We make walking aids and sell them through outdoor dealers. Hikers with weak or tired knees want help on long climbs, so we need a powered knee exoskeleton brace, sold as a pair, one for each leg.

1. Volume: 2,000 pairs a year.
2. Help at each knee: 16 N m at peak, and 5 N m sustained on a long climb in 30 °C air.
3. Power: 520 W peak input for the pair, at 14.4 V. It charges from our 16.8 V, 2 A adapter with a 5.5 × 2.1 mm socket.
4. It follows the knee at up to 700° per second, and swings freely without power.
5. The knee stays free from straight to 120° of bend. It is never driven more than 3° past straight, even if the electronics fail.
6. Mass: 2.3 kg for the pair, ready to walk.
7. At the knee, each unit is at most 55 mm thick. The knees must pass each other as in normal walking.
8. Our middle-sized leg is 160 mm wide at the upper thigh and 115 mm at the calf. Allow 80 mm of girth adjustment at both, thighs up to 7° out of line seen from the front, and calves that slope 8° more or less than usual.
9. It goes with any hiking boot.
10. Three hours of hiking on a charge. The energy store is changed on the trail, in gloves, without tools.
11. No wire runs over the knee or between the legs.
12. Protection to IP54. Nothing that can be touched gets hotter than 43 °C.
13. One press removes the torque, even if the software hangs.
14. Six people assemble at benches; there is no automated line. Left and right should share tooling wherever the shape allows.

The designer's answer:

## What 16 N m does to a leg

The calf is pushed 107 mm below the knee, so it takes 16 / 0.107 = 149 N. The thigh balances this at two places. With pressure centres 117 mm (front) and 229 mm (rear) above the knee, the rear takes (16 + 149 × 0.117) / 0.112 = 299 N and the front 299 + 149 = 448 N. These loads size the structure.

## One side of the knee only

A hinge on both sides would relieve the twist, but would put more hardware between the knees. I put the drive and the only knee hinge on the outer side. An arm wraps behind the calf to a second pivot on its inner side. Nothing goes below the calf, to leave room for hiking boots.

The price is an offset load. The leg's middle is about 81 mm inboard of the output bearing, which is tilted with 149 × 0.081 = 12 N m. A 30 × 41 × 5 mm crossed-roller bearing takes this, clamped on both rings.

## 16 N m in 55 mm

| Drive | At the brief's limits | Result |
|---|---|---|
| Direct, same motor diameter | 10 mm stack × 16 / 2.5 = 64 mm | Too thick |
| 30:1 gear, rotor shortened to suit | 30 / 7 = 4.3 times the inertia felt at the knee | Works against free swing |
| 7:1 gear beside the motor | 48 + 10.5 mm of gears = 58.5 mm | Too thick |
| 7:1 gear inside the stator | 48 mm, arm to cap | Chosen |

The motor is a bought 68 × 10 mm outer-rotor type with a 48 mm bore. A sun of 12 teeth, three planets of 30 and a fixed ring of 72, module 0.5, fit inside it.

| Torque at the knee | Needed | Available |
|---|---|---|
| Peak | 16 N m | 2.5 × 7 × 0.92 = 16.1 N m |
| Motor's rating | 5 N m | 0.85 × 7 × 0.92 = 5.5 N m, before heat |

The rotor's magnet ring, 44 g at 36 mm radius, feels like 0.044 × 0.036² × 7² = 0.0028 kg m² at the knee. There is no brake, so the leg can swing the drive.

If the motor's 18 W loss at rated torque is nearly all copper loss, it grows to 18 × (2.5 / 0.85)² = 156 W at peak. Of 260 W input, about 100 W is left for motion. Full torque therefore lasts only to about 340° per second.

## Never past straight

A block on the arm runs in a notch of the frame, between two TPU bumpers. After 1.2 mm of crush the block's outer corner, at 38.1 mm radius, meets metal. That is 1.8° past straight. Peak torque presses it there with 16 / 0.0381 = 420 N. Block and metal meet over only 0.9 mm of height, above the bumper. Over the block's whole 7.4 mm end that makes 63 MPa, and more at the corner.

## A thigh that isn't parallel to the housing

A rigid cuff would dig in at one edge. The thigh shells hang on a bow, hinged fore and aft to the frame 185 mm above the knee, with 8° each way. The calf shell tilts 10° each way on the arm.

The hinge carries 16 + 149 × 0.185 = 44 N m. Its lugs' middles are 45.5 mm apart, so each sees about 960 N from this and 270 N from the 12 N m of twist. Together that is 1,000 N, or 38 MPa on a 4 mm pin in a lug 6.6 mm thick there. The frame takes the same twist. An open tray is soft in twist, so crossed ribs at 45° run between two chords on its leg side.

## Energy on each leg

A waist pack would need wires to both legs. Each housing instead holds four 18650 cells in series: 14.4 V, charged at 16.8 V, 4 × 3.6 × 3 = 43 Wh. The pack slides out by a tape loop against a ball plunger of 8.5 to 14 N.

All boards sit on the thigh's side of the joint. The drum's leads leave through a silicone plug and run to the main board. Magnets in the arm are read from the frame, so no wire crosses the joint. A latching switch opens the load switch and grounds the gate drivers' enable line, with no processor between.

## Pieces and how they are made

| Pieces | Material | Process | What it asks of the shape |
|---|---|---|---|
| Thigh frame | Aluminium A380 | Die-cast, machined | Draft; posts at rib crossings for ejectors |
| Thigh bow | 7075-T6 | Forged, milled | 3° draft; T section |
| Lower arm | 7075-T6, 4 mm | Laser-cut, rolled, milled | Plain bends; pockets for mass |
| Drum housing, cap, gear cover, bearing bridge | 6061-T6 | Turned, milled | Round forms, threads in place of flanges |
| Rotor disc, shaft, carrier | 7075-T6 | Turned, milled | Seats cut in one chucking where they must agree |
| Sun, planets | 16MnCr5 | Hobbed, case-hardened | Room for the hob to run out |
| Ring gear | 42CrMo4 | Broached, hardened | Open bore |
| Thigh cover, battery case and cap | PC-ABS | Moulded | Walls of 1 to 1.2 mm |
| Thigh and front shells; calf shell; side link | PP-GF30; PP; PA6-GF30 | Moulded | Holes in the shells' side walls drilled afterwards |
| Straps; pads | Webbing; foam | Cut, sewn; pressed | Loop face all along the strap |

At 4,000 legs a year the large shapes earn tools, while the small drum parts are cut from bar. The drum and both thigh shells fit either leg. Nine tooled pieces stay handed: frame, cover, light strip, battery cap, battery lid and tray, bow, side link and calf shell.

## Assembly and service

1. Build the drum from its open end: seal, output bearing and carrier, gears, gear cover, stator, rotor, bearing bridge, drive board, cap.
2. Screw the drum to the frame from the leg side; fit the main board and close the cover.
3. Fit bumpers, then the arm with its stop block. Hang the calf shell.
4. Build the cuff aside, pin it to the frame, and lace the straps.
5. Slide in the pack.

The bow hides one of the cover's four screws, so the cuff is unpinned before the cover comes off. The drum needs the cover and the arm off, then its leads unplugged and six screws undone.

## Check against the brief

None of the changes below is in the model yet. The lower hoop, the radio cut-off, the cooler drive and the buyer's answer on mass all hold up its release.

| Need | Verdict |
|---|---|
| 2,000 pairs a year | Tools and bench work are chosen for it; not costed |
| 16 N m peak | To be tested: 16.1 N m by calculation, before the output seal's drag, which the longer motor must make up |
| 5 N m sustained | Missed. At 0.7 W/K, 13 K sheds 9 W, so √(9 / 18) × 5.5 = 3.9 N m at most, held steadily. 5 N m loses 18 × (5 / 5.5)² = 15 W. A motor stack 6 mm longer must cut this to 15 × 10 / 16 = 9.4 W, and more open metal surface must shed 9.4 / 11 = 0.85 W/K at 41 °C, where the current folds back; both add mass |
| 520 W at 14.4 V; charging | To be tested: 18 A a leg is within the packs' 20 A, but their voltage sags under it. The lead's 5.5 × 2.1 mm plug fits the adapter |
| 700° per second; free swing | To be tested; the drive is laid out for 860° per second. The longer motor needs fewer turns to keep this, as the same winding would end at 860 × 10 / 16 = 540°; its magnet ring also feels up to 1.6 times as heavy |
| Free to 120° | Missed. The flexion stop is at 120°, plus 1.8° of crush, as a stop at 135° would let the arm go 15° further into the thigh. But the arm presses on the back of the thigh from 96°. Its hoop and the calf shell must sit low enough to clear the thickest thigh and the rear thigh shell to 122°; the longer arm adds mass |
| At most 3° past straight | 1.8° between arm and frame at the metal stop, but its strength isn't shown: the blow of a runaway drive has to be worked out, and the metal above the bumper made higher if it yields. How true the brace sits on the leg is to be tested |
| 2.3 kg | Missed; estimated at 2.64 kg as drawn. The motor's 149 g a leg grow by up to 6 / 10, or 0.18 kg for the pair, which makes 2.82 kg before the added surface and the longer arm. I know no cheap way to save over 0.5 kg; question to the buyer: would a heavier pair still sell? |
| 55 mm thick | 48 mm as drawn. To be checked with the longer motor: 54 mm leaves 1 mm, so the added surface can't go on the cap's face |
| Knees pass | To be tested; the arm stands about 17 mm off the inner calf |
| 80 mm of girth | To be tested; the straps are laid out for at least 95 mm |
| 7° thigh, 8° calf | Met, 8° and 10° |
| Any hiking boot | To be tested; the calf shell ends about 190 mm below the knee as drawn, but must sit lower, where tall boots may reach it; the new hoop has to be laid out over the tallest boot |
| Three hours | To be tested; allows 14 W average a leg. As drawn, 5 N m held steadily loses 15 W in the motor alone; the longer motor would leave 14.4 − 9.4 = 5 W for motion and boards. A climb's average draw must be calculated, and the pack enlarged if it is higher |
| Pack change in gloves | To be tested |
| No wire over the knee or between legs | Met |
| IP54 | To be tested |
| 43 °C | To be tested; current folds back from 41 °C to none at 43 °C |
| One press removes torque | Met on each leg by the circuit; missed for the pair, which takes two presses. Each leg must send the other a coded radio pulse while its switch is on, and a timer circuit fed straight from the receiver must ground the enable line when the pulses stop; dropouts have to be tested, as they end the help too |
| Bench assembly, shared tooling | Shared tooling met, with nine handed tooled pieces. Whether six people can build 4,000 legs a year is open until the bench hours for a leg are added up |

Two other weak spots stay open. The bow winds up by an estimated 4° at peak, which softens the help; its rib must be deeper if wearers feel a lag. The front shell presses the thigh with about 448 N / (96 × 51 mm) = 92 kPa at peak, so comfort needs wearing trials, and a larger front shell if it hurts. The controller gives no flexing torque beyond 90°, because the arm would squeeze the thigh. I don't accept software as the only guard against that; the lower hoop must take the squeeze away.

design.py (build123d, millimetres) builds the pieces and their assembly, and ends with product, the parts list, where each made piece names the folder of its shop programs. Its other words: bodies: what moves as one, the first standing still; joins: how the copies of a body hold; joints: a tree, each at 0 in the pose drawn; stops: copies that meet at the end of a range; couples: gears, screws, belts and cables; cables: drawn only; order: each copy with the way it comes from, and how far; show: about six seconds of the product at work; stands: false if it is held, hung or bolted down; yearly: how many are made in a year; spec: the ratings, loads, sizes and flows of such a product; drives: what moves each axis. Part 1 of 4:

FILE: design.py
"""Powered knee brace, a mirrored pair: one drum actuator a knee, with a 7:1 planetary stage nested in its motor."""
import math
from bisect import bisect
from functools import cache

from build123d import *

# A unit's frame: origin on the knee axis in the arm's outer face, X forward, Y up the thigh, Z outward from the right leg.

# ---- Pose and axes
KNEE_HEIGHT = 158
THIGH_LEAN = {"R": 12, "L": -24}
KNEE_BENT, SHANK_BENT = {"R": 37, "L": 52}, 30
LEFT_KNEE = (420, 540, KNEE_HEIGHT + 168)
KNEE_RANGE, FLEX_RANGE, TILT_RANGE = 120, 8, 10
FLEX_AT = (-27, 185, 5.2)
PIVOT = (-83, -76)
LOW_STUD = (-85, -140)
THIGH_STUD = (3, 251)

# ---- Actuator; its own X points to the wire window
DRUM_R, DRUM_BASE, DRUM_SEAM, DRUM_TOP, DRUM_EDGE = 40, 6, 38, 44, (5, 4.5)
WINDOW_ANGLE, WINDOW_W, PORT_Z, GUARD_X = 50, 18, ((8, 12.8), (25.8, 30.5)), 38.4
SPIGOT_R, SPIGOT_END, SEAL_R, SEAL_GROOVE, SEAL_GROOVE_Z, SEAL_GRIP = 22.5, 1, 19, (0.7, 1.3), 1.7, 0.3  # the groove: depth, width
FLOOR_Z, WALL_R, LEDGE_Z = 7, 37.6, 31.6
RELIEF_R, RELIEF_END_R, RELIEF_Z, RELIEF_ARCS = 39, 6, (10.7, 30.7), ((23, 169), (191, 337))
CAP_THREAD, CAP_PITCH, THREAD_Z, MOUTH_R = 77, 0.75, (33, 36.7), 38.55
SKIRT_R, GROOVE_R, CAP_FOOT, CEILING = 36.9, 37.75, 38.1, 42.8
MOUNT_R, MOUNT_ANGLES, MOUNT_BOSS_R, MOUNT_TOP = 26.5, range(30, 360, 60), 3, 10.5
OUT_BEARING, OUT_Z = (30, 41, 5), 4  # crossed rollers: the one-sided arm tilts them with 12 N m
ROTOR_BEARING, ROTOR_Z = (10, 15, 4), (22.3, 33)  # 6700
STATOR_R, STATOR_BORE_R, STACK_Z, SLOTS, POLES = 34, 24, (14, 24), 36, 42
AIR_GAP, MAGNET_T, YOKE_R, YOKE_Z = 0.4, 1.5, 37, (13.5, 25.5)
MODULE, SUN_TEETH, PLANET_TEETH, RING_TEETH, SHIFT, BACKLASH = 0.5, 12, 30, 72, 0.3, 0.04
GEAR_Z, GEAR_SEAT_R, WASHER_T, PIN_D, CAGE_D, SUN_SHANK, SUN_END = (11, 18), 21, 0.5, 4, 7, 5, 29
LID_THREAD, LID_THREAD_Z, LID_WEB_Z, LID_POCKET, SPANNER = 43, (21, 24), (21.5, 22.5), (9, 17), (19.2, 2.5, 1.7)  # the gear cover
PLANET_ANGLES, POST_ANGLES, POST_SCREW_R, PLATE_TOP, PLATE_BORE = (0, 120, 240), (60, 180, 300), 12.5, 21, 13
POST_R, PLANET_ROOM_R, SUN_ROOM_R, CARRIER_FLOOR, PIN_Z = 16.8, 8.4, 7.5, 1.5, 5
PILOT_R, PILOT_H, ARM_SCREW_R, DOWEL_ANGLES, CLAMP_GAP = 7, 3.8, 11.5, (60, 300), 0.15
DISC_Z, DISC_SEAT_R, BRIDGE_Z, STANDOFF_H = (27.3, 28.9), 5.7, (33.7, 35.4), 4
BOARD_R, BOARD_T, BOARD_SCREW_R, BOARD_ANGLES = 33, 1.2, 29, (60, 180, 300)
VENT_D, VENT_R, VENT_ANGLES = 19, 21.5, range(30, 360, 60)
PROBE, PROBE_AT = (2, 2.2), (33.6, 180)  # the case's thermistor in the bearing bridge: its size, radius and angle
SENSOR_SIZE, SENSOR_R, SENSOR_ANGLE, SENSOR_Z, SENSOR_HOLES = (9, 20, 0.8), 46.5, 63, 7, ((-1, 7), (-1, -7))
CODE_R, CODE_PITCH, CODE_COUNT = 37.5, 17, 6  # magnets in the arm's hub, three north and three south
HUB_R, NOTCH_R, STOP_R, STOP_ANGLE = 38.3, 30.3, 34.3, 302  # the stop block's middle with the leg straight
STOP_ARC, STOP_H, STOP_PIN_D, STOP_PIN_ARC, BUMPER, CRUSH = 24, 5.7, 4, 11, (7.6, 4.6, 4.6), 1.2
PRESS, BOND, LEAD, FLOAT = 0.015, 0.01, 0.3, 0.2  # on a radius: interference, and room for retaining compound; lead-in chamfer; end play at the upper rotor bearing
ORBIT = MODULE * (SUN_TEETH + PLANET_TEETH) / 2
RATIO = 1 + RING_TEETH / SUN_TEETH
PLATE_Z = (GEAR_Z[0] - WASHER_T, GEAR_Z[1] + WASHER_T)
CLAMP_Z = OUT_Z + OUT_BEARING[2]
BOARD_Z = BRIDGE_Z[1] + STANDOFF_H
MAGNET_R = STATOR_R + AIR_GAP + MAGNET_T

# ---- Thigh housing. Rows: y, then x of front edge, crease and rear edge, z of front shoulder, crease and rear shoulder, lean of the rear wall, hollow of the scoop
COVER_ROWS = [(-16, 40.5, 26, 8, 16, 17, 16, 1, 0), (0, 44, 24, 7, 24, 27, 22, 2, 0), (24, 45.5, 21, 6, 30, 33, 25, 3, 0),
              (44, 44, 20, 5, 31, 33.5, 25, 3, 0.6), (62, 41.5, 16, 1, 31.5, 34, 25, 3.5, 1), (80, 37, 7, -9.5, 33, 36, 26, 4, 1),
              (100, 31.5, -7, -26, 35.5, 37.5, 28, 4, 0), (118, 26.3, -18, -41.5, 36, 38, 29, 4, -0.6), (136, 21, -27, -50, 36, 38, 30, 3.5, -1),
              (156, 14.8, -35, -54, 36, 37.8, 30, 3, -1.4), (180, 7.5, -41, -57, 36, 37.5, 30, 2.5, -1.6), (213, -2.6, -47, -61, 36, 37, 29, 2, -1.8),
              (248, -12.8, -52, -65, 36, 36.5, 28, 2, -2)]
WEB_ROWS = [(37, -19.5), (46, -12), (56, -5.5), (68, -5.5), (80, -10.5)]  # the frame's rear edge at the neck
RIM_Z, COVER_WALL, TOP_Y, SEAM_Y, TAIL_Y, SEAM_GAP = 13, 1.2, 240.5, 212, -9, 0.3
BACK_Z, BACK_Y, FRAME_WALL, NECK_WEB, DRAIN = (2.3, 10.4), (50, 88), 1.3, 1.5, (38.5, 19)
STRIP, STRIP_W, STRIP_PLAY = [(56, 20), (65, 20.5), (98, 22.5), (126, 24), (149, 24.5)], 4.4, 0.12  # y and z along its middle
TAPE_T = 1  # the lamps behind it
# The battery's frame: origin at the housing's top front corner, Y along the front edge
BAY = Pos(-11, 242, 0) * Rot(0, 0, 16.3)
CELL_D, CELL_L, CELL_BUTTON, CELL_Z, CELL_X, CELL_TOPS, CELL_GAP, NICKEL, TAB_TOP = 18.4, 65, 1.2, 22.4, (-14.4, -34), (-2.6, 1), 0.8, (8, 0.2), 7.5
CASE_R, CASE_WALL, CASE_FOOT, CASE_TOP, CASE_LEAD = 10.4, 1, (-139, -135.3), (-2, 8.7), 1.5
CASE_SEAM, CASE_EDGE_R, CASE_LIP, DIRECTOR, SNOUT = -6.8, 3, (0.9, 1.2, 0.08), (0.6, 0.3), (18.4, -143.6)  # the lip: width, height, play; the weld's ridge: base, height
DIVIDER_T, DIVIDER_TOP, PAPER_T, PAPER_RING = 0.9, 4.4, 0.2, (17.5, 9)  # ribs between the columns and across their feet; fish paper
GUARD, GUARD_Y, GUARD_PARTS, HUMP_TOP = (18, 70, 1), -91, ((13, 1.1), (7, 2.7)), 12.5  # the protection board; width and height of its transistors and of its fuse
SEAM_X, LEAD_X, LEAD_D, LOOP_AT, LOOP_W = -45, sum(CELL_X) / 2, 4.5, (-30, 218), 12
MAIN_AT, MAIN_SIZE, MAIN_Z, MAIN_HOLES = (-17.5, -170), (24, 46, 1.6), 17, ((0, 14.2), (0, -6))
COVER_SCREWS, BOSS_Z, SCREW_SEAT = [(-50, -24), (-51, -112), (-36, -152.3), (-11, -208)], 15, 12.8
RAIL_Y, RAIL_T, RAIL_TOP, RAIL_FLARE, RIB_Y, RIB_OUT, RAMP = (-130, -4), 1.1, 19.5, 0.6, (-109, -35), 3.2, (2, 8)  # the pack's guides and their lead-ins
# At peak torque with a straight leg, the hinge bends the frame with 44 N m and twists it with 12 N m
TRUSS_X, TRUSS_TOP, TRUSS_PITCH, TRUSS_BAYS, TRUSS_Z = (-3.5, -43), -73, 26.3, 5, 1.6
TRUSS_T, TRUSS_NODE, NECK_RIB_T, GUSSET = (1.4, 2.1), (3.8, 5), 2.1, 1.3  # lower down, and toward the hinge
STRUT_T, STRUT_NODE = 3.8, (-28.3, -75, 7.4)  # the rib from the front lug, and x, y and size of the post where the rear lug's rib crosses it
CHORD_T, STAY_T, CHORD_FOOT, STAY_KNEE, STAY_TAIL = (1.1, 2), (1.8, 2.5), (-180, -173), -112, 17  # the front and the rear one
SWITCH_AT, SWITCH, KEY, KEY_TRAVEL = (-5.3, -143.5, 17.2), (8, 8, 3.4), (4.5, 3.6), 1  # the key latches only below the cover's face
CATCH_Y, PLUNGER, PLUNGER_BALL = -22, (4, 9), (2.5, 0.8)
LUG_T, LUG_R, LUG_ROOT, LUG_PLAY = 7, 4.5, 7, 0.25
HINGE_PIN_D, HINGE_BORE, HINGE_HEAD, CLIP = 4, 4.03, (6, 1), (3.2, 7, 0.6)  # a grooved clevis pin, and its clip to DIN 6799
CHEEK_Y, CHEEK_T, CHEEK_Z = (168, 213), 1.2, (0.4, 3)  # on the frame's rear edge, where the bow goes in

# ---- Rolled bands. A course is a run of (flat length, bend angle, inside radius); edges are (length along the flat, height)
ARM_T, ARM_HUB_R, ARM_SKEW = 4, 42, 28  # plate of even thickness but for its pockets and channels
ARM_POCKETS, ARM_WEB = [(25.5, 16, -13, 194), (32.5, 10.6, 128, 194), (32.5, 10.6, -13, 8)], 0.6  # under the drum: radius, width, and from and to in the arm's own angles
# Channels in the leg side of the hoop, where it bears little: from and to along the flat, y of the foot and the top
ARM_CHANNELS, CHANNEL_DEPTH, CHANNEL_END_R = [(128, 196, -133, -126), (104, 212, -126, -119), (104, 222, -119, -112), (164, 222, -112, -105)], 2.6, 16
ARM_COURSE = [(42, 65, 38), (4.5, 50, 106), (4.5, 65, 38), (4.4, 0, 0)]
ARM_TOP = [(42, -84), (65, -95), (90, -99.5), (115, -101), (139, -102), (188, -99), (214, -95), (243, -89)]
ARM_FOOT = [(42, -133), (61, -139.5), (80, -142), (110, -142.5), (139, -141), (188, -137), (214, -131), (243, -123)]
ARM_THROAT = [(34.4, -24.1), (24, -39), (21.5, -54), (29, -71), (42, -84)]
ARM_BELLY = [(-42, 0), (-37, -29), (-27.5, -54), (-16, -77.5), (-2, -98), (16, -115.5), (42, -133)]
ARM_BELLY_WAYS = [(0, -1), (1, -0.45)]
WEB_W, WIDE_W, WEB_T, FOLD_R, RING_BAR, RING_SPAN = 40, 45, 0.8, 1.6, 3, 9
HOOK_T, FOLD_BACK, TAIL_END = 1.1, (20, 4), 6
TONGUE_W, TONGUE_L, TAB_W, TAB_T, TAB_L, CORD_D = 35, 17, 12, 0.8, 26, 3
# The straps have a loop face all along, so the hook tape on the tail holds anywhere: each takes in 35 to 60 mm of girth, and lets out 60 to 90
STRAPS = {  # course up to the last flat before the ring, width, and how far round the last bend but one the tail runs on
    "Upper shin strap": ([(16, 92, 55), (14, 64, 44)], WEB_W, 16),
    "Lower shin strap": ([(8, 92, 54), (8, 58, 42)], WEB_W, 23),
    "Thigh strap": ([(37, 92, 78), (22, 54, 64)], WIDE_W, 12),
    "Thigh band": ([(11, 35, 40), (52, 90, 66), (13.5, 34, 68), (2, 52, 68)], WEB_W, 29)}
SHIN_STARTS = {"Upper shin strap": (-52, -92, -16), "Lower shin strap": (-50, -138, -4)}  # x, y, slant
THIGH_STRAP_Y, BAND_Y, HANGER_X, HANGER_W, HANGER_Y = 243, 111, -21, 20, (246, 296)

# ---- Thigh bow, forged. At peak torque with a straight leg, the front shell loads it with 448 N and the rear one with 299 N
BOW_X, BOW_CORNERS, BOW_TIPS, SHELL_DRAFT = (102, -118), (64, 20), (-106, -115), 1  # the front and the rear run: outer face, its corner, z of its tip
# Rows: length along the outer face from the front tip, y of the foot and the top edge; then depth and height of the rib on the leg side, and the skin's thickness
BOW_ROWS = [(0, 109, 125, 6, 11, 1.9), (22, 108, 126, 6, 11, 1.9), (42, 107, 126.5, 7.6, 10, 1.9), (60, 106, 127, 10, 9, 1.9), (80, 106, 128, 11.6, 9, 1.9), (108, 108.5, 133, 12.8, 9.5, 1.9),
            (142, 121, 149, 13.2, 10, 1.9), (166, 139, 172, 13.6, 10, 2.2), (186, 154, 193, 13, 10, 3), (207, 167, 203, 11.6, 9, 2.4), (228, 177, 216, 11.4, 10, 2.4), (246, 196, 226, 11.6, 10, 1.9),
            (266, 212, 239.5, 11.7, 10, 1.9), (284, 223.5, 250, 12, 11, 1.9), (296, 228, 253, 12.2, 12, 1.9), (312, 227, 249.5, 10.6, 9.5, 1.9), (340, 223, 243, 8.4, 9, 1.9),
            (368, 219, 238, 6, 11, 1.9), (406, 216, 232, 6, 11, 1.9)]
FORGE_DRAFT, BOW_SLANT = 3, 37.5  # the outer face is crowned for draft
# Where the dies part, along the rib's crest. Rows: x, y at z = 0, and its fall for each millimetre inward
BOW_PARTING = [(-130, 243, 0.17), (-108, 243, 0.17), (-95, 235.5, 0.1), (-80, 225.6, 0), (-70, 218, 0), (20, 149, 0), (36, 137, 0), (54, 126, 0), (72, 119.5, 0), (90, 117, 0), (115, 117, 0)]
BARREL_L, BARREL_R, BARREL_FOOT, BARREL_RUN, BARREL_FILLET, BARREL_FLOOR, FORGE_STOCK = 38, 4.2, 7.5, 22, 2, 0.05, 2.4  # the hinge's knuckle, and how far the outer parting takes to come level with it
SEAT_DEPTH, SEAT_RUN_OUT = 5, 8  # milled flats for the shells
BOW_TICKS, TICK = [(-68 - 4.5 * k - 1.5 * row, 219 + 3.3 * k - 5 * row) for k in range(4) for row in (0, 1)], (1.5, 0.2)  # the dots of its scale

# ---- Moulded shells, thin enough to spring round the leg, and open toward their own +X. Rows: y, x of the crown, x where the side wall begins
PAD_T, PIVOT_PAD, PAD_RING_T, CUFF_WALL = 4, (22, 4.9, 13, 1.7), 1.1, 1.15
THIGH_SHELL = dict(wall=CUFF_WALL, half=87, splay=SHELL_DRAFT, full=0.6, rows=[(172, -111, -40), (190, -104, -40), (212, -101, -40), (243, -103, -40), (265, -107, -40), (282, -114, -40), (298, -124, -40)],
                   outline=[(-135, 187, 0), (-64, 190, 30), (-10, 216, 30), (20, 217, 12), (20, 270, 12), (-64, 272, 40), (-90, 279, 30), (-135, 280, 0)],
                   pad=[(-135, 195, 0), (-26, 216, 10), (-26, 264, 10), (-135, 270, 0)])
CALF_SHELL = dict(wall=1.4, half=64.5, splay=SHELL_DRAFT, full=0.58, rows=[(-176, -186, -104), (-150, -172, -102), (-124, -159, -98), (-100, -135, -95), (-76, -119, -92), (-56, -111, -80), (-40, -108, -68), (-28, -107, -62)],
                  outline=[(-190, -122, 0), (-152, -124, 25), (-112, -157, 30), (-88, -166, 25), (-62, -158, 14), (-60, -49, 14), (-100, -41, 40), (-190, -39, 0)],
                  inner=[(-190, -122, 0), (-152, -124, 25), (-100, -156, 40), (-38, -160, 8), (-38, -52, 10), (-100, -41, 40), (-190, -39, 0)],
                  pad=[(-190, -102, 0), (-95, -99, 6), (-95, -72, 10), (-88, -62, 6), (-88, -50, 6), (-190, -46, 0)])
FRONT_SHELL = dict(wall=CUFF_WALL, half=76, splay=35, full=0.62, rows=[(72, -63, -37), (88, -59, -35), (104, -57.5, -35), (120, -57.5, -35), (136, -58.5, -35), (150, -62, -37), (164, -68, -40)],
                   outline=[(-80, 85, 0), (-8, 88, 9), (-8, 137, 9), (-42, 150, 20), (-80, 151, 0)],
                   pad=[(-80, 91, 0), (-31, 93, 6), (-31, 140, 6), (-80, 146, 0)])
THIGH_SHELL_Z, CALF_SHELL_Z, FRONT_SHELL_AT = -12, -12, (34, -84)
BOSS_SPAN, BOSS_D, INSERT, THIGH_BOSS_Y, FRONT_BOSS_Y, FRONT_STUD_X = 10, 8, (4, 5), 226, 117, -22  # brass inserts M3
SADDLE = (11, 1)  # height and thickness of the ribs between shell and bow
STUD_R, STUD_NECK_R, STUD_NECK, STUD_HEAD, STUD_RIM = 10.5, 4.5, 5.6, 3.2, 2
STUD_FOOT, STUD_PLATE, STUD_GRIP = 1.1, (24, 9, 1.5), 0.03  # a thigh shell's wall is gripped between the stud's foot and a plate: across, spigot, thickness
BUSH_R, BUSH_L, BUSH_FLANGE, BUSH_SCREWS, DISC_R = 3, 9.7, (6, 2.4), {"Outer bush": 4, "Inner bush": 3}, 18
LINK_T, LINK_Z, LINK_RAMP, LINK_END_R = 2, (-9, -2), (-106, -122), 20
TILT_PIN_R, TILT_PIN_ANGLE, TILT_PIN_D = 8.5, 245, 3  # from the pivot, under the stud's head
LINK_EDGE = [(-106, -135), (-110, -120), (-113, -97), (-94, -67), (-74, -64), (-75, -96), (-70, -124)]

UP = (Align.CENTER, Align.CENTER, Align.MIN)
DOWN = (Align.CENTER, Align.CENTER, Align.MAX)
ADD, CUT, ASIDE = Mode.ADD, Mode.SUBTRACT, Mode.PRIVATE


# ---- Helpers
def polar(r, angle):
    return (r * math.cos(math.radians(angle)), r * math.sin(math.radians(angle)))


def circle_of(r, angles):
    return [polar(r, a) for a in angles]


def tan(angle):
    return math.tan(math.radians(angle))


def in_bay(x, y):
    return tuple((BAY * Pos(x, y)).position)[:2]


def read(rows, x):
    """The row at x, on curves that pass through the given rows and never overshoot them."""
    steps = [b[0] - a[0] for a, b in zip(rows, rows[1:])]
    rates = [[(v - u) / h for u, v in zip(a, b)] for a, b, h in zip(rows, rows[1:], steps)]
    slopes = [rates[0], *([2 * p * q / (p + q) if p * q > 0 else 0 for p, q in zip(a, b)] for a, b in zip(rates, rates[1:])), rates[-1]]
    k = min(max(bisect([r[0] for r in rows], x) - 1, 0), len(steps) - 1)
    t, h = (x - rows[k][0]) / steps[k], steps[k]
    return [(1 + 2 * t) * (1 - t) ** 2 * a + t * (1 - t) ** 2 * h * p + t * t * (3 - 2 * t) * b + t * t * (t - 1) * h * q
            for a, b, p, q in zip(rows[k], rows[k + 1], slopes[k], slopes[k + 1])]


def spaced(a, b, count):
    return [a + (b - a) * k / (count - 1) for k in range(count)]


def outline(points):
    """A face through (x, y) or (x, y, corner radius)."""
    face = Face(Wire.make_polygon([p[:2] for p in points]))
    for x, y, r in (p for p in points if len(p) > 2 and p[2]):
        face = face.fillet_2d(r, [face.vertices().sort_by_distance((x, y, 0))[0]])
    return face


def turn(profile, mode=ADD):
    """Revolves (radius, z[, corner radius]) about Z."""
    return revolve(Plane.XZ * outline(profile), Axis.Z, mode=mode)


def tube(inner, outer, z0, z1, mode=ADD):
    return turn([(inner, z0), (outer, z0), (outer, z1), (inner, z1)], mode)


def drill(places, d, z0, z1, point=False):
    """Holes along Z from z0 to z1; a blind one ends in the drill's point beyond z1."""
    tip = math.copysign(0.3 * d, z1 - z0) * point
    with Locations(*[p if isinstance(p, Location) else Pos(*p) for p in places]):
        add(revolve(Plane.XZ * outline([(0, z0), (d / 2, z0), (d / 2, z1), (0, z1 + tip)]), Axis.Z, mode=ASIDE), mode=CUT)


def countersink(places, d, z, way):
    with Locations(*[Pos(*p) for p in places]):
        add(revolve(Plane.XZ * outline([(0, z), (d / 2, z), (0, z + way * d / 2)]), Axis.Z, mode=ASIDE), mode=CUT)


def cone(at, r0, r1, z0, z1):
    return Solid.make_cone(r0, r1, abs(z1 - z0), Plane((*at, z0), x_dir=(1, 0, 0), z_dir=(0, 0, z1 - z0)))


def block(x0, x1, y0, y1, z0, z1):
    return Solid.make_box(x1 - x0, y1 - y0, z1 - z0, Plane((x0, y0, z0)))


def drawn_in(points, by):
    """A polygon whose sides have all moved inward by so much."""
    points, moved = [Vector(*p) for p in points], []
    hand = math.copysign(1, sum(a.cross(b).Z for a, b in zip(points, points[1:] + points[:1])))
    for a, b, c in zip(points[-1:] + points, points, points[1:] + points[:1]):
        n, m = (Vector(0, 0, hand).cross(v).normalized() for v in (b - a, c - b))
        moved.append(b + (n + m) * (by / (1 + n.dot(m))))
    return moved


def drafted(points, z0, z1, draft):
    """A polygon's prism from z0 to z1 whose sides lean in by the draft (out, if it is negative)."""
    low, high = ([p + Vector(0, 0, z) for p in drawn_in(points, abs(z - z0) * tan(draft))] for z in (z0, z1))
    walls = [(low[k - 1], low[k], high[k], high[k - 1]) for k in range(len(low))]
    return Solid(Shell([Face(Wire.make_polygon(ring)) for ring in (low, high, *walls)]))


def corners(x0, x1, y0, y1):
    return [(x0, y0), (x1, y0), (x1, y1), (x0, y1)]


def handed(part, side):
    return part if side == "R" else mirror(part, Plane.XY, mode=ASIDE)


def flanks(teeth, shift, thinning, low, high):
    """For each involute tooth, three points up one flank and three down the other. A tooth is centred on +X."""
    pitch, pressure = MODULE * teeth / 2, math.radians(20)
    base, involute = pitch * math.cos(pressure), lambda a: math.tan(a) - a
    at_pitch = (MODULE * (math.pi / 2 + 2 * shift * math.tan(pressure)) - thinning) / (2 * pitch)
    half = lambda r: math.degrees(at_pitch + involute(pressure) - involute(math.acos(min(base / r, 1))))
    radii = [low, (max(low, base) + high) / 2, high]
    return [[polar(r, k * 360 / teeth + way * half(r)) for r in radii[::-way]] for k in range(teeth) for way in (-1, 1)]


def gear(teeth, shift):
    pitch = MODULE * teeth / 2
    root = pitch + MODULE * (shift - 1.25)
    sides, edges = flanks(teeth, shift, BACKLASH, root + 0.3 * MODULE, pitch + MODULE * (shift + 1)), []
    for k, (up, down, following) in enumerate(zip(sides[::2], sides[1::2], sides[2::2] + sides[:1])):
        edges += [Edge.make_three_point_arc(*up), Edge.make_line(up[2], down[0]), Edge.make_three_point_arc(*down),
                  Edge.make_three_point_arc(down[2], polar(root, (k + 0.5) * 360 / teeth), following[0])]
    return Face(Wire(edges))


def ring_gear_bore():
    pitch = MODULE * RING_TEETH / 2
    points = [p for side in flanks(RING_TEETH, -SHIFT, -BACKLASH, pitch - MODULE * (SHIFT + 0.8), pitch + MODULE * (1.25 - SHIFT)) for p in side]
    return [tuple(Vector(*p).rotate(Axis.Z, 180 / RING_TEETH))[:2] for p in points]


def stations(course, t):
    """For each run of a course: where its flat starts along the strip, and the plane of the strip's underside there. Bends fold toward +Z."""
    at, u, found = Location(), 0, []
    for length, angle, radius in course:
        found.append((u, at))
        at = at * Pos(length, 0, 0) * swing(angle, radius, t)
        u += length + math.radians(abs(angle)) * (radius + t / 2)
    return found + [(u, at)]


def swing(angle, radius, t):
    centre = radius + t if angle > 0 else -radius
    return Pos(0, 0, centre) * Rot(0, -angle, 0) * Pos(0, 0, -centre)


def ribbon(course, t, width):
    """A strip of even width bent along a course."""
    sides = [[], []]
    for (length, angle, radius), (_, at) in zip(course, stations(course, t)):
        for edges, z in zip(sides, (0, t)):
            on = lambda share: (at * Pos(length, 0, 0) * swing(angle * share, radius, t) * Pos(0, -width / 2, z)).position
            edges.append(Edge.make_line((at * Pos(0, -width / 2, z)).position, on(0)))
            edges += [Edge.make_three_point_arc(on(0), on(0.5), on(1))] if angle else []
    ends = [Edge.make_line(sides[0][k] @ end, sides[1][k] @ end) for k, end in ((0, 0), (-1, 1))]
    return Solid.extrude(Face(Wire(sides[0] + sides[1] + ends)), (0, width, 0))


def place_on(course, t, u):
    """The plane of a strip's underside, at a length u along it."""
    found = stations(course, t)
    k = min(max(bisect([start for start, _ in found], u) - 1, 0), len(course) - 1)
    (start, at), (length, angle, radius) = found[k], course[k]
    beyond = max(u - start - length, 0) if angle else 0
    return at * Pos(u - start - beyond, 0, 0) * swing(math.degrees(beyond / (radius + t / 2)) if beyond else 0, radius, t)


def stretch_of(course, t, u0, u1, z):
    """The lines and arcs of a course between two lengths, at a height z."""
    joints = [u + end for (length, *_), (u, _) in zip(course, stations(course, t)) for end in (0, length)]
    marks = [u0, *[u for u in joints if u0 < u < u1], u1]
    runs = [[(place_on(course, t, u) * Pos(0, 0, z)).position for u in (a, (a + b) / 2, b)] for a, b in zip(marks, marks[1:])]
    return [Edge.make_line(a, c) if (a + c - 2 * b).length < 0.001 else Edge.make_three_point_arc(a, b, c) for a, b, c in runs]


def band(course, t, foot, top):
    """A strip between two curved edges, bent along a course: its flats and its bends, in turn."""
    solids = []
    for (length, angle, radius), (u, at) in zip(course, stations(course, t)):
        low, high = (Edge.make_spline([(x, read(rows, u + x)[1]) for x in spaced(0, length, 7 + int(length / 5))]) for rows in (foot, top))
        solids.append(at * Solid.extrude(Face(Wire([low, Edge.make_line(low @ 1, high @ 1), high, Edge.make_line(high @ 0, low @ 0)])), (0, 0, t)))
        if angle:
            sections = []
            for share in spaced(0, 1, 19):
                y0, y1 = (read(rows, u + length + share * math.radians(angle) * (radius + t / 2))[1] for rows in (foot, top))
                sections.append(at * Pos(length, 0, 0) * swing(angle * share, radius, t) * Wire.make_polygon([(0, y0, 0), (0, y1, 0), (0, y1, t), (0, y0, t)]))
            solids.append(Solid.make_loft(sections))
    return solids


def round_tip(u, foot, top, way):
    """The half disc that ends a band at u, drawn about x = 0."""
    y0, y1 = read(foot, u)[1], read(top, u)[1]
    return Face(Wire([Edge.make_three_point_arc((0, y0), (way * (y1 - y0) / 2, (y0 + y1) / 2), (0, y1)), Edge.make_line((0, y1), (0, y0))]))


# ---- Actuator pieces. Turned profiles are (radius, z), but for the drum's outside
SEAT_R, JOURNAL_R = OUT_BEARING[1] / 2 - BOND / 2, OUT_BEARING[0] / 2 + BOND / 2  # M7 and k5
SMALL_SEAT_R, SMALL_JOURNAL_R, SMALL_LIP_R = ROTOR_BEARING[1] / 2 + BOND, ROTOR_BEARING[0] / 2 - BOND, ROTOR_BEARING[1] / 2 - 0.7
ROTOR_TOP = [z + ROTOR_BEARING[2] for z in ROTOR_Z]
KEY_PINS, BRIDGE_PIN, KEY_D, KEY_L = circle_of(GEAR_SEAT_R + 0.3, (90, 270)), (-37.25, 0), 2.5, 6
CARRIER_PINS, POST_SCREWS = circle_of(ORBIT, PLANET_ANGLES), circle_of(POST_SCREW_R, POST_ANGLES)
ARM_SCREWS, ARM_DOWELS = circle_of(ARM_SCREW_R, MOUNT_ANGLES), circle_of(ARM_SCREW_R, DOWEL_ANGLES)
BOSS_R, BOSS_FOOT_R, RING_SKIRT_R, SLEEVE_R = STATOR_BORE_R - 0.02, STATOR_BORE_R + 0.7, 19.2, 17
BRIDGE_NOTCH, RING_R, PILOT_RECESS = (31, 8.5), GEAR_SEAT_R - 0.02, (10.5, 0.3)
LID_RELIEF_Z, BRIDGE_PIN_Z = LID_THREAD_Z[0] - 1.3, THREAD_Z[0] - 0.1 - KEY_L


def arc_slot(r, width, start, end):
    with BuildSketch(mode=ASIDE) as s:
        SlotArc(Edge.make_circle(r, start_angle=start, end_angle=end), width)
    return s.sketch.face()


def mount_island():
    """The foot of the stator's boss, with a lobe round each mounting screw."""
    with BuildSketch(mode=ASIDE) as s:
        Circle(BOSS_FOOT_R)
        with Locations(*circle_of(MOUNT_R, MOUNT_ANGLES)):
            Circle(MOUNT_BOSS_R)
        fillet([v for v in s.vertices() if abs(math.hypot(v.X, v.Y) - BOSS_FOOT_R) < 0.01 and abs(v.Y) > 1], 4.1)
    return s.sketch.face()


def make_actuator_housing():
    """The motor's leads pass the rotor outside the wall, from the lower port to the upper one."""
    lid, boss_top = LID_THREAD / 2, LID_THREAD_Z[1]
    with BuildPart() as p:
        turn([(SEAL_R + LEAD, SPIGOT_END), (SPIGOT_R - 0.02 - LEAD, SPIGOT_END), (SPIGOT_R - 0.02, SPIGOT_END + LEAD), (SPIGOT_R - 0.02, DRUM_BASE),
              (DRUM_R - LEAD, DRUM_BASE), (DRUM_R, DRUM_BASE + LEAD), (DRUM_R, DRUM_SEAM - 0.2), (DRUM_R - 0.2, DRUM_SEAM), (MOUTH_R + LEAD, DRUM_SEAM),
              (MOUTH_R, DRUM_SEAM - LEAD), (MOUTH_R, THREAD_Z[1]), (CAP_THREAD / 2, THREAD_Z[1]), (CAP_THREAD / 2, THREAD_Z[0] - 0.1),
              (MOUTH_R, THREAD_Z[0] - 0.1), (MOUTH_R, LEDGE_Z), (WALL_R, LEDGE_Z), (WALL_R, FLOOR_Z), (BOSS_FOOT_R, FLOOR_Z), (BOSS_FOOT_R, STACK_Z[0]),
              (BOSS_R, STACK_Z[0]), (BOSS_R, boss_top), (lid, boss_top), (lid, LID_THREAD_Z[0]), (lid + 0.05, LID_THREAD_Z[0]), (lid + 0.05, LID_RELIEF_Z), (GEAR_SEAT_R, LID_RELIEF_Z),
              (GEAR_SEAT_R, CLAMP_Z - LEAD), (SEAT_R + LEAD, CLAMP_Z - LEAD), (SEAT_R, CLAMP_Z - 2 * LEAD), (SEAT_R, OUT_Z), (SEAL_R, OUT_Z), (SEAL_R, SPIGOT_END + LEAD)])
        tube(SEAL_R - 1, SEAL_R + SEAL_GROOVE[0], SEAL_GROOVE_Z, SEAL_GROOVE_Z + SEAL_GROOVE[1], CUT)
        add(Solid.extrude(Pos(0, 0, FLOOR_Z) * mount_island(), (0, 0, MOUNT_TOP - FLOOR_Z)) - Solid.make_cylinder(BOSS_R, boss_top))
        for arc in RELIEF_ARCS:
            extrude(Pos(0, 0, RELIEF_Z[0]) * arc_slot(RELIEF_R - RELIEF_END_R, 2 * RELIEF_END_R, *arc), RELIEF_Z[1] - RELIEF_Z[0], dir=(0, 0, 1), mode=CUT)
        drill(circle_of(MOUNT_R, MOUNT_ANGLES), 3, DRUM_BASE, MOUNT_TOP)
        drill(KEY_PINS, KEY_D, boss_top, GEAR_Z[1] - KEY_L)
        drill([BRIDGE_PIN], KEY_D, LEDGE_Z, BRIDGE_PIN_Z)
        add([window(GUARD_X, PORT_Z[0][0], PORT_Z[1][1]), *[window(WALL_R - 3, *port) for port in PORT_Z]], mode=CUT)
    return p.part


def make_actuator_cap():
    """Its skirt clamps the bearing bridge before its shoulder can meet the housing."""
    with BuildPart() as p:
        turn([(0, DRUM_TOP), (DRUM_R - DRUM_EDGE[0], DRUM_TOP, 3), (DRUM_R, DRUM_TOP - DRUM_EDGE[1], 2), (DRUM_R, CAP_FOOT), (GROOVE_R, CAP_FOOT), (GROOVE_R, THREAD_Z[1]), (CAP_THREAD / 2, THREAD_Z[1]),
              (CAP_THREAD / 2, THREAD_Z[0] + 0.5), (CAP_THREAD / 2 - 0.5, THREAD_Z[0]), (SKIRT_R, THREAD_Z[0]), (SKIRT_R, CEILING - 2.2), (SKIRT_R - 2.2, CEILING), (0, CEILING)])
    return p.part


def make_carrier():
    """Its face stands back, so that the arm's screws clamp the bearing's inner ring through the seal sleeve."""
    with BuildPart() as p:
        turn([(0, -PILOT_H), (PILOT_R - 0.02 - LEAD, -PILOT_H), (PILOT_R - 0.02, LEAD - PILOT_H), (PILOT_R - 0.02, CLAMP_GAP), (JOURNAL_R - LEAD, CLAMP_GAP), (JOURNAL_R, CLAMP_GAP + LEAD),
              (JOURNAL_R, CLAMP_Z), (POST_R, CLAMP_Z), (POST_R, PLATE_Z[1]), (0, PLATE_Z[1])])
        drill([(0, 0)], 2 * SUN_ROOM_R, PLATE_Z[1], CARRIER_FLOOR)
        drill([(0, 0)], PILOT_RECESS[0], -PILOT_H, PILOT_RECESS[1])
        drill(CARRIER_PINS, 2 * PLANET_ROOM_R, PLATE_Z[1], PLATE_Z[0])
        drill(CARRIER_PINS, PIN_D - 0.02, PLATE_Z[0], PIN_Z - 1, point=True)
        drill(POST_SCREWS, 3, PLATE_Z[1], PLATE_Z[1] - 6.5)
        drill(POST_SCREWS, 2.5, PLATE_Z[1], PLATE_Z[1] - 7.5, point=True)
        drill(ARM_SCREWS, 3, 0, 7)
        drill(ARM_SCREWS, 2.5, 0, 8, point=True)
        drill(ARM_DOWELS, 2.98, 0, 7, point=True)
    return p.part


def make_carrier_plate():
    z0, z1 = PLATE_Z[1], PLATE_TOP
    with BuildPart() as p:
        turn([(PLATE_BORE / 2, z0), (POST_R, z0), (POST_R, z1 - 0.2), (POST_R - 0.2, z1), (PLATE_BORE / 2, z1)])
        drill(CARRIER_PINS, PIN_D + 0.02, z0, z1)
        drill(POST_SCREWS, 3.4, z0, z1)
        countersink(POST_SCREWS, 6.72, z1, -1)
    return p.part


def make_ring_gear():
    """Two pins take its torque. The gear cover presses its skirt on the output bearing's outer ring."""
    r = RING_R
    with BuildPart() as p:
        turn([(RING_SKIRT_R, CLAMP_Z), (r - LEAD, CLAMP_Z), (r, CLAMP_Z + LEAD), (r, GEAR_Z[1]), (POST_R, GEAR_Z[1]), (POST_R, GEAR_Z[0]), (RING_SKIRT_R, GEAR_Z[0])])
        extrude(Pos(0, 0, GEAR_Z[0]) * outline(ring_gear_bore()), GEAR_Z[1] - GEAR_Z[0], dir=(0, 0, 1), mode=CUT)
        drill(KEY_PINS, KEY_D, GEAR_Z[1], GEAR_Z[1] - KEY_L)
    return p.part


SPANNER_HOLES = circle_of(SPANNER[0], (0, 180))


def make_gear_cover():
    """A ring nut that shuts the grease in and holds the lower rotor bearing, so that the rotor doesn't tilt with the output."""
    (low, high), major, hub = LID_THREAD_Z, LID_THREAD / 2, LID_POCKET[0]
    with BuildPart() as p:
        turn([(RING_SKIRT_R + 0.4, GEAR_Z[1]), (RING_R - LEAD, GEAR_Z[1]), (RING_R, GEAR_Z[1] + LEAD), (RING_R, low), (major, low + major - RING_R), (major, high), (hub, high), (hub, ROTOR_TOP[0]),
              (SMALL_SEAT_R + LEAD, ROTOR_TOP[0]), (SMALL_SEAT_R, ROTOR_TOP[0] - LEAD), (SMALL_SEAT_R, ROTOR_Z[0]), (SMALL_LIP_R, ROTOR_Z[0]), (SMALL_LIP_R, LID_WEB_Z[0]), (RING_SKIRT_R + 0.4, LID_WEB_Z[0])])
        tube(*LID_POCKET, LID_WEB_Z[1], high, CUT)
        drill(SPANNER_HOLES, SPANNER[1], high, high - SPANNER[2])
    return p.part


RACE_D = CAGE_D + 0.01  # G6: on an h5 pin the needles have 0.005 to 0.02 of play


def make_planet():
    with BuildPart() as p:
        extrude(Pos(0, 0, GEAR_Z[0] + 0.05) * gear(PLANET_TEETH, -SHIFT), GEAR_Z[1] - GEAR_Z[0] - 0.1, dir=(0, 0, 1))
        drill([(0, 0)], RACE_D, *GEAR_Z)
    return p.part


def make_sun_pinion():
    """The shank's end is knurled; a ground land behind it centres the teeth."""
    r = SUN_SHANK / 2 + 0.01
    with BuildPart() as p:
        extrude(Pos(0, 0, GEAR_Z[0] - 0.3) * gear(SUN_TEETH, SHIFT), PLATE_Z[1] - GEAR_Z[0] + 0.3, dir=(0, 0, 1))
        turn([(0, PLATE_Z[1]), (r, PLATE_Z[1]), (r, SUN_END - LEAD), (r - LEAD, SUN_END), (0, SUN_END)])
    return p.part


COLLAR_R, SHAFT_FOOT, SEAT_TOP, NECK, MAGNET = 6.4, ROTOR_Z[0] - 0.5, DISC_Z[1] + 0.3, (5.4, ROTOR_Z[1] - FLOAT), (6, 2.5)


def make_rotor_shaft():
    """The disc's seat is knurled. The lower bearing is bonded on and locates the shaft, and the upper journal slides in its own."""
    r, seat, top = SMALL_JOURNAL_R, DISC_SEAT_R + PRESS, ROTOR_TOP[1]
    with BuildPart() as p:
        turn([(SUN_SHANK / 2 + LEAD, SHAFT_FOOT), (r - LEAD, SHAFT_FOOT), (r, SHAFT_FOOT + LEAD), (r, ROTOR_TOP[0]), (COLLAR_R, ROTOR_TOP[0]), (COLLAR_R, DISC_Z[0]), (seat, DISC_Z[0]),
              (seat, SEAT_TOP - LEAD), (NECK[0], SEAT_TOP), NECK, (r, NECK[1]), (r, top - LEAD), (r - LEAD, top), (MAGNET[0] / 2 + 0.03, top),
              (MAGNET[0] / 2 + 0.03, top - MAGNET[1]), (SUN_SHANK / 2, top - MAGNET[1]), (SUN_SHANK / 2, SHAFT_FOOT + LEAD)])
    return p.part


DISC_OUTSIDE = [(MAGNET_R - 0.03, STACK_Z[1]), (MAGNET_R - 0.03, 25.9), (33.2, DISC_Z[1])]
DISC_INSIDE = [(32.6, DISC_Z[0]), (34.4, 25.3), (34.4, STACK_Z[1])]


def make_rotor_disc():
    with BuildPart() as p:
        turn([*DISC_OUTSIDE, (DISC_SEAT_R, DISC_Z[1]), (DISC_SEAT_R, DISC_Z[0]), *DISC_INSIDE])
        drill(circle_of(VENT_R, VENT_ANGLES), VENT_D, *DISC_Z)
    return p.part


BRIDGE_RIM_R, BRIDGE_STEP_R, BRIDGE_ROOM_R, BRIDGE_FOOT, BRIDGE_BOSS = 38, 36.6, 35.5, 30.9, (9, 37.9)


def make_bearing_bridge():
    """A pin in the housing's wall keeps it from turning with the cap."""
    with BuildPart() as p:
        turn([(SMALL_SEAT_R + LEAD, BRIDGE_Z[0]), (BRIDGE_ROOM_R, BRIDGE_Z[0]), (BRIDGE_ROOM_R, BRIDGE_FOOT), (WALL_R - 0.03 - LEAD, BRIDGE_FOOT), (WALL_R - 0.03, BRIDGE_FOOT + LEAD),
              (WALL_R - 0.03, LEDGE_Z), (BRIDGE_RIM_R, LEDGE_Z), (BRIDGE_RIM_R, THREAD_Z[0]), (BRIDGE_STEP_R, THREAD_Z[0]), (BRIDGE_STEP_R, BRIDGE_Z[1]), (BRIDGE_BOSS[0], BRIDGE_Z[1]),
              BRIDGE_BOSS, (SMALL_LIP_R, BRIDGE_BOSS[1]), (SMALL_LIP_R, ROTOR_TOP[1]), (SMALL_SEAT_R, ROTOR_TOP[1]), (SMALL_SEAT_R, BRIDGE_Z[0] + LEAD)])
        drill(circle_of(VENT_R, VENT_ANGLES), VENT_D, *BRIDGE_Z)
        drill(circle_of(BOARD_SCREW_R, BOARD_ANGLES), 2, *BRIDGE_Z)
        drill([BRIDGE_PIN], KEY_D, BRIDGE_FOOT, BRIDGE_Z[1])
        drill([polar(*PROBE_AT)], PROBE[0] + 0.1, *BRIDGE_Z)
        x, y = BRIDGE_NOTCH
        extrude(Pos(0, 0, BRIDGE_FOOT) * outline([(x, -y, 3.2), (DRUM_R, -y), (DRUM_R, y), (x, y, 3.2)]), 6, dir=(0, 0, 1), mode=CUT)
    return p.part


def make_seal_sleeve():
    with BuildPart() as p:
        turn([(JOURNAL_R + 0.02, 0), (SLEEVE_R, 0), (SLEEVE_R, OUT_Z - LEAD), (SLEEVE_R - LEAD, OUT_Z), (JOURNAL_R + 0.02, OUT_Z)])
    return p.part


RING_Z, RING_GAP, RING_LOW = (0.4, DRUM_BASE - 0.1), (-17, 127), BACK_Z[0] - 0.3


def make_joint_ring():
    """It hides the stop, and is low where the frame's neck passes over it."""
    with BuildPart() as p:
        turn([(HUB_R + 0.25, RING_Z[0]), (DRUM_R + 0.2, RING_Z[0]), (DRUM_R + 0.1, RING_Z[1]), (HUB_R + 0.35, RING_Z[1])])
        add(drafted([(0, 0), *circle_of(70, [way * (RING_GAP[1] - RING_GAP[0]) / 2 for way in (-1, 0, 1)])], RING_LOW, DRUM_BASE, -2), mode=CUT)
    return p.part


STOP_PINS = circle_of(STOP_R, (STOP_PIN_ARC / 2, -STOP_PIN_ARC / 2))


def stop_plan():
    inner, outer = (circle_of(r, (-STOP_ARC / 2, 0, STOP_ARC / 2)) for r in (NOTCH_R + 0.4, HUB_R - 0.2))
    return Face(Wire([Edge.make_three_point_arc(*inner), Edge.make_line(inner[2], outer[2]), Edge.make_three_point_arc(*outer[::-1]), Edge.make_line(outer[0], inner[0])]))


def make_stop_block():
    """Its flat ends strike the bumpers, and the frame behind them."""
    with BuildPart() as p:
        extrude(stop_plan(), STOP_H, dir=(0, 0, 1))
        drill(STOP_PINS, STOP_PIN_D - 0.02, 0, STOP_H)
    return p.part


def make_stop_bumper():
    """Its face is toward -Y."""
    x, y, z = BUMPER
    with BuildPart() as p:
        extrude(outline([(-x / 2, 0), (x / 2, 0), (x / 2, y, 1.1), (-x / 2, y, 1.1)]), z / 2, both=True)
    return p.part


PAD_SIZE = (34, 52, 2.5)


def make_thermal_pad():
    """A ring, so that it presses near the board's posts; the cap slides on its PET facing, and squeezes it by 12%."""
    with BuildPart() as p:
        tube(PAD_SIZE[0] / 2, PAD_SIZE[1] / 2, 0, PAD_SIZE[2])
    return p.part


SEAL_Z = (SPIGOT_END + 0.2, OUT_Z - 0.1)


def make_lip_seal():
    """Its bead lies in the housing's groove. Drawn free: rim, bead and lip are larger than their room."""
    (z0, z1), rim, (deep, wide) = SEAL_Z, SEAL_R + SEAL_GRIP, SEAL_GROOVE
    with BuildPart() as p:
        turn([(rim, z0), (rim, SEAL_GROOVE_Z), (rim + deep, SEAL_GROOVE_Z), (rim + deep, SEAL_GROOVE_Z + wide), (rim, SEAL_GROOVE_Z + wide), (rim - 0.2, z1), (SEAL_R - 0.75, z1),
              (SEAL_R - 0.75, z0 + 0.9), (SLEEVE_R + 0.9, z0 + 0.9), (SLEEVE_R + 0.65, z1 - 0.5), (SLEEVE_R - 0.25, z1 - 0.5), (SLEEVE_R + 0.15, z0)])
    return p.part

WIRE_WAYS = dict(zip(("thermistor", "minus", "W", "V", "U", "plus", "data"), (2.2 * k for k in range(-3, 4))))
MOTOR_LEADS, INLET_Z, PLUG_SQUEEZE = {"U": 1.6, "V": 1.6, "W": 1.6, "thermistor": 0.8}, 27, 0.1


def window(x, z0, z1, grow=0):
    return Solid.extrude(Plane.YZ.offset(x) * outline([(*at, 2.2 + grow) for at in corners(-WINDOW_W / 2 - grow, WINDOW_W / 2 + grow, z0 - grow, z1 + grow)]), (8, 0, 0))


def plug_skin():
    """It bulges over the leads, and is flush where the cover comes near."""
    return turn([(0, 0), (DRUM_R + 1.4, 0), (DRUM_R + 1.4, 28), (DRUM_R + 0.25, 29.4), (DRUM_R + 0.25, DRUM_TOP), (0, DRUM_TOP)], ASIDE)


def make_window_plug():
    """It is laid over the motor's leads once the rotor is in. The bare ends of the three pigtails are drawn through it before they are soldered."""
    with BuildPart() as p:
        add(window(GUARD_X, PORT_Z[0][0], PORT_Z[1][1], PLUG_SQUEEZE) & plug_skin())
        add([block(0, GUARD_X + d + 0.1, WIRE_WAYS[name] - d / 2, WIRE_WAYS[name] + d / 2, PORT_Z[0][0] + 1.5, INLET_Z + 1) for name, d in MOTOR_LEADS.items()], mode=CUT)
        with BuildSketch(Plane.YZ.offset(GUARD_X)):
            with Locations(*[(y, INLET_Z) for name, y in WIRE_WAYS.items() if name not in MOTOR_LEADS]):
                Circle(0.7)
        extrude(amount=5, mode=CUT)
    return p.part


# Where the leads meet the boards
DRIVE_PADS = {"data": (20.5, 19.8), "plus": (26.5, 10.5), "U": (28.5, 5.2), "V": (29, 0), "W": (28.5, -5.2), "minus": (26.5, -10.5), "thermistor": (20.5, -19.8), "case": (-28.3, 6.5)}
MAIN_PADS = {"power": (0, -11.2), "data": (8.7, -4.4), "sensor": (-8.7, -4.4), "switch": (8.4, 14.3), "light": (-8.4, 14.3)}
SENSOR_PAD = (2.9, 0)


def make_board(size, holes):
    with BuildPart() as p:
        with BuildSketch():
            RectangleRounded(*size[:2], 1)
        extrude(amount=size[2])
        drill(holes, 2.2, 0, size[2])
    return p.part


def make_drive_board():
    with BuildPart() as p:
        Cylinder(BOARD_R, BOARD_T, align=UP)
        drill(circle_of(BOARD_SCREW_R, BOARD_ANGLES), 2.2, 0, BOARD_T)
    return p.part


def make_main_board():
    return make_board(MAIN_SIZE, MAIN_HOLES)


def make_sensor_board():
    return make_board(SENSOR_SIZE, SENSOR_HOLES)


# ---- Thigh housing
def cover_section(y, wall):
    """The cover's outline across the thigh at y, or that of the room within it."""
    row, ahead = read(COVER_ROWS, y), read(COVER_ROWS, y + 1)
    _, front, crease, rear, z_front, z_crease, z_rear, lean, hollow = row
    front_t, crease_t, rear_t = (math.hypot(1, ahead[k] - row[k]) for k in (1, 2, 3))
    foot, shoulder, scoop = RIM_Z - 2, rear + lean * rear_t, Vector(crease, 0, z_crease)
    fall = Vector(shoulder, 0, z_rear) - scoop
    net = [(front + 0.05, foot), (front - 0.15, (foot + z_front) / 2 - 2), (front - 0.4, max(z_front - 5, foot + 2)), (front - 2, z_front - 0.3), (front - 6.5, z_front + 0.3),
           ((front - 6.5 + crease) / 2 + 1, (z_front + z_crease) / 2 + 0.8), (crease + 3, z_crease + 0.1), (crease, z_crease),
           tuple(scoop + fall * 0.2 - Vector(0, 0, hollow * 0.8))[::2], tuple(scoop + fall * 0.65 - Vector(0, 0, hollow))[::2], (shoulder, z_rear),
           ((rear + shoulder) / 2 - 0.15 * lean, (foot + z_rear) / 2), (rear - 0.1 * lean, foot)]
    slants = [front_t] * 5 + [1] + [crease_t] * 3 + [rear_t] * 4
    points = []
    for k, ((x, z), slant) in enumerate(zip(net, slants)):
        n, m = (Vector(net[i][1] - net[i + 1][1], net[i + 1][0] - net[i][0]).normalized() for i in (max(k - 1, 0), min(k, len(net) - 2)))
        inward = (n + m) * (wall / (1 + n.dot(m)))
        inward *= math.hypot(inward.X * slant, inward.Y) / inward.length if wall else 1
        points.append((x + inward.X, y, z + inward.Y if 0 < k < len(net) - 1 else foot - bool(wall)))
    skin = Edge.make_bspline(points, [0] * 4 + list(range(1, len(net) - 3)) + [len(net) - 3] * 4, 3)
    return Wire([skin, Edge.make_line(points[-1], points[0])])


@cache
def cover_body(wall=0):
    return Solid.make_loft([cover_section(y, wall) for y in spaced(6 if wall else COVER_ROWS[0][0] + 3, COVER_ROWS[-1][0] - 2, 22)])


def cover_trim(wall):
    """It ends the cover below and above; the top's edges are rounded."""
    foot, top = 8 if wall else TAIL_Y, TOP_Y - wall
    side = [(foot, RIM_Z - bool(wall)), (top + 0.3, RIM_Z - bool(wall)), (top - 0.3, 35.2 - 0.6 * wall, 5 - wall), (top - 8, 42), (foot + 1, 42)]
    return Solid.extrude(Plane.YZ.offset(-80) * outline(side), (140, 0, 0))


@cache
def cover_skin():
    return cover_body() & cover_trim(0)


@cache
def cover_room():
    return cover_body(COVER_WALL) & cover_trim(COVER_WALL)


def drum_room():
    return cone((0, 0), DRUM_R + 0.1, DRUM_R + 0.6, DRUM_BASE, 46)


def cap_zone(gap, draft):
    """Where the battery's cap takes the cover's place."""
    foot = SEAM_Y - gap
    x = in_bay(SEAM_X - gap, 0)[0] + (in_bay(SEAM_X - gap, 0)[1] - foot) * tan(BAY.orientation.Z)
    return drafted([(x + 1.2, foot + 0.6), (x + 3, foot), (20, foot), (20, 260), in_bay(SEAM_X - gap, 30), (x - 3 * tan(BAY.orientation.Z), foot + 3), (x - 0.1, foot + 1.6)], RIM_Z - 0.5, 45, draft)


def strip_prism(gap):
    """The light strip's outline, drawn through the cover's rear wall along X."""
    (y0, _), (y1, _) = STRIP[0], STRIP[-1]
    rows = [(y0 - gap + (y1 - y0 + 2 * gap) * s, gap + STRIP_W * (0.5 - 0.32 * (2 * s - 1) ** 6)) for s in spaced(0, 1, 13)]
    a, b = (Edge.make_spline([(-82, y, read(STRIP, y)[1] + way * half) for y, half in rows]) for way in (1, -1))
    prism = Solid.extrude(Face(Wire([a, Edge.make_line(a @ 1, b @ 1), b, Edge.make_line(b @ 0, a @ 0)])), (98, 0, 0))
    return prism & drafted([(-81, 50), (15, 50), (15, 62), (-6, 85), (-34, 122), (-44, 155), (-81, 155)], RIM_Z, 30, 0)


def cover_bosses():
    """For the screws, with the ribs that hold the battery down on the plunger."""
    (low, high), z = RIB_Y, CELL_Z + math.sqrt(CASE_R ** 2 - (RIB_OUT - 0.5) ** 2) + 0.1
    ramp = Solid.extrude(Plane.YZ.offset(-60) * outline([(low - 1, z), (high - RAMP[1], z), (high + RAMP[1], z + 2 * RAMP[0]), (high + RAMP[1], 40), (low - 1, 40)]), (60, 0, 0))
    ribs = [BAY * (drafted(corners(x - 0.5, x + 0.5, low, high + RAMP[1] - 1), z - 1, 40, -1) & ramp) for x in (CELL_X[0] + RIB_OUT, CELL_X[1] - RIB_OUT)]
    return [cone(in_bay(*at), 2.2, 2.7, BOSS_Z, 40).cut(cone(in_bay(*at), 0.92, 0.76, BOSS_Z, 32.5)) for at in COVER_SCREWS] + ribs


def button_notch():
    """Open toward the rim, so that the core forms it."""
    (_, y, z), half = SWITCH_AT, KEY[0] / 2 + 0.5
    return BAY * drafted(corners(-4, 4, y - half, y + half), RIM_Z - 0.5, z + half, 1)


def cover_windows():
    return [drum_room(), cap_zone(SEAM_GAP / 2, -0.6), strip_prism(STRIP_PLAY)]


@cache
def make_thigh_cover(side="R"):
    with BuildPart() as p:
        add(cover_skin())
        add(cover_room().cut(*cover_bosses()), mode=CUT)
        add(cover_windows() + [button_notch()], mode=CUT)
    return handed(p.part, side)


@cache
def make_light_strip(side="R"):
    with BuildPart() as p:
        add(strip_prism(0) & cover_body())
        add(cover_body(COVER_WALL), mode=CUT)
    return handed(p.part, side)


def make_light_tape(side="R"):
    """Bought; it is stuck along the back of the light strip."""
    with BuildPart() as p:
        add(strip_prism(0) & cover_body(COVER_WALL))
        add(cover_body(COVER_WALL + TAPE_T), mode=CUT)
    return handed(p.part, side)


CAP_RIBS, KERB = [corners(x - 0.6, x + 0.6, y - 14, y) for x, y in ((CELL_X[0] - 1, -4), (CELL_X[1] + 1, 1))], (1, 0.9, 0.06)  # the kerb: width, height, play


def cap_ribs():
    """They stand within kerbs on the battery's lid, and are welded to it."""
    return [BAY * drafted(plan, CELL_Z + CASE_R, 40, -1) for plan in CAP_RIBS]


def loop_slot():
    x, y = LOOP_AT
    return drafted(corners(x - LOOP_W / 2 - 0.4, x + LOOP_W / 2 + 0.4, y - TAB_T - 0.3, y + TAB_T + 0.3), 33, 45, -1)


@cache
def make_battery_cap(side="R"):
    with BuildPart() as p:
        add(cover_skin() & cap_zone(-SEAM_GAP / 2, 0.6))
        add([cover_room().cut(*cap_ribs()), loop_slot()], mode=CUT)
        add(Solid.make_cylinder(GROMMET_R, 12, Plane(LEAD_AT * Pos(0, 0, -6))), mode=CUT)
    return handed(p.part, side)


LEAD_AT, GROMMET_R = Pos(-36, TOP_Y, CELL_Z + 6) * Rot(-90, 0, 0), 3


def frame_plan(z, front_in, rear_in):
    """The frame's outline at z, drawn in from the front and the rear edge."""
    rear_rows = WEB_ROWS + [(r[0], r[3]) for r in COVER_ROWS if r[0] > WEB_ROWS[-1][0]]
    edge = lambda rows, k, y, d: (read(rows, y)[k] + d * math.hypot(1, read(rows, y + 1)[k] - read(rows, y)[k]), y, z)
    room = rear_in > 1
    front = Edge.make_spline([edge(COVER_ROWS, 1, y, -front_in) for y in spaced(14 if room else TAIL_Y + front_in, TOP_Y + 3, 14)])
    rear = Edge.make_spline([edge([(r[0], r[3]) for r in COVER_ROWS] if room else rear_rows, 1, y, rear_in) for y in spaced(TOP_Y + 3, WEB_ROWS[0][0], 22)])
    return Wire([front, Edge.make_line(front @ 1, rear @ 0), rear, Edge.make_line(rear @ 1, (0, 0, z)), Edge.make_line((0, 0, z), front @ 0)])


def above_back(lift, top_y):
    """All that lies above the frame's floor, which steps out to clear the bow."""
    side = [(-30, BACK_Z[0] + lift), (BACK_Y[0], BACK_Z[0] + lift, 30), (BACK_Y[1], BACK_Z[1] + lift, 30), (top_y, BACK_Z[1] + lift), (top_y + 0.7, 30), (-30, 30)]
    return Solid.extrude(Plane.YZ.offset(-90) * outline(side), (180, 0, 0))


def rib(a, b, t):
    """The plan of a rib from a to b."""
    a, b = Vector(*a), Vector(*b)
    across = Vector(0, 0, t / 2).cross((b - a).normalized())
    return [a + across, b + across, b - across, a - across]


LUG_SPANS = [sorted(FLEX_AT[0] + way * (BARREL_L / 2 + LUG_PLAY + t) for t in (0, LUG_T)) for way in (1, -1)]
LUGS_IN_BAY = [tuple((BAY.inverse() * Pos(sum(span) / 2 - 1, FLEX_AT[1])).position)[:2] for span in LUG_SPANS]


def on_chord(side, y, slope=0):
    """Where a rib that aims at y on the front (0) or the rear chord (1) meets it; toward the hinge the chord leans rearward to its lug."""
    x, (lug_x, lug_y) = TRUSS_X[side], LUGS_IN_BAY[side]
    lean = (lug_x - x) / (lug_y - STAY_KNEE)
    aside = lean * max(y - STAY_KNEE, 0) / (1 - lean * slope)
    return x + aside, y + slope * aside
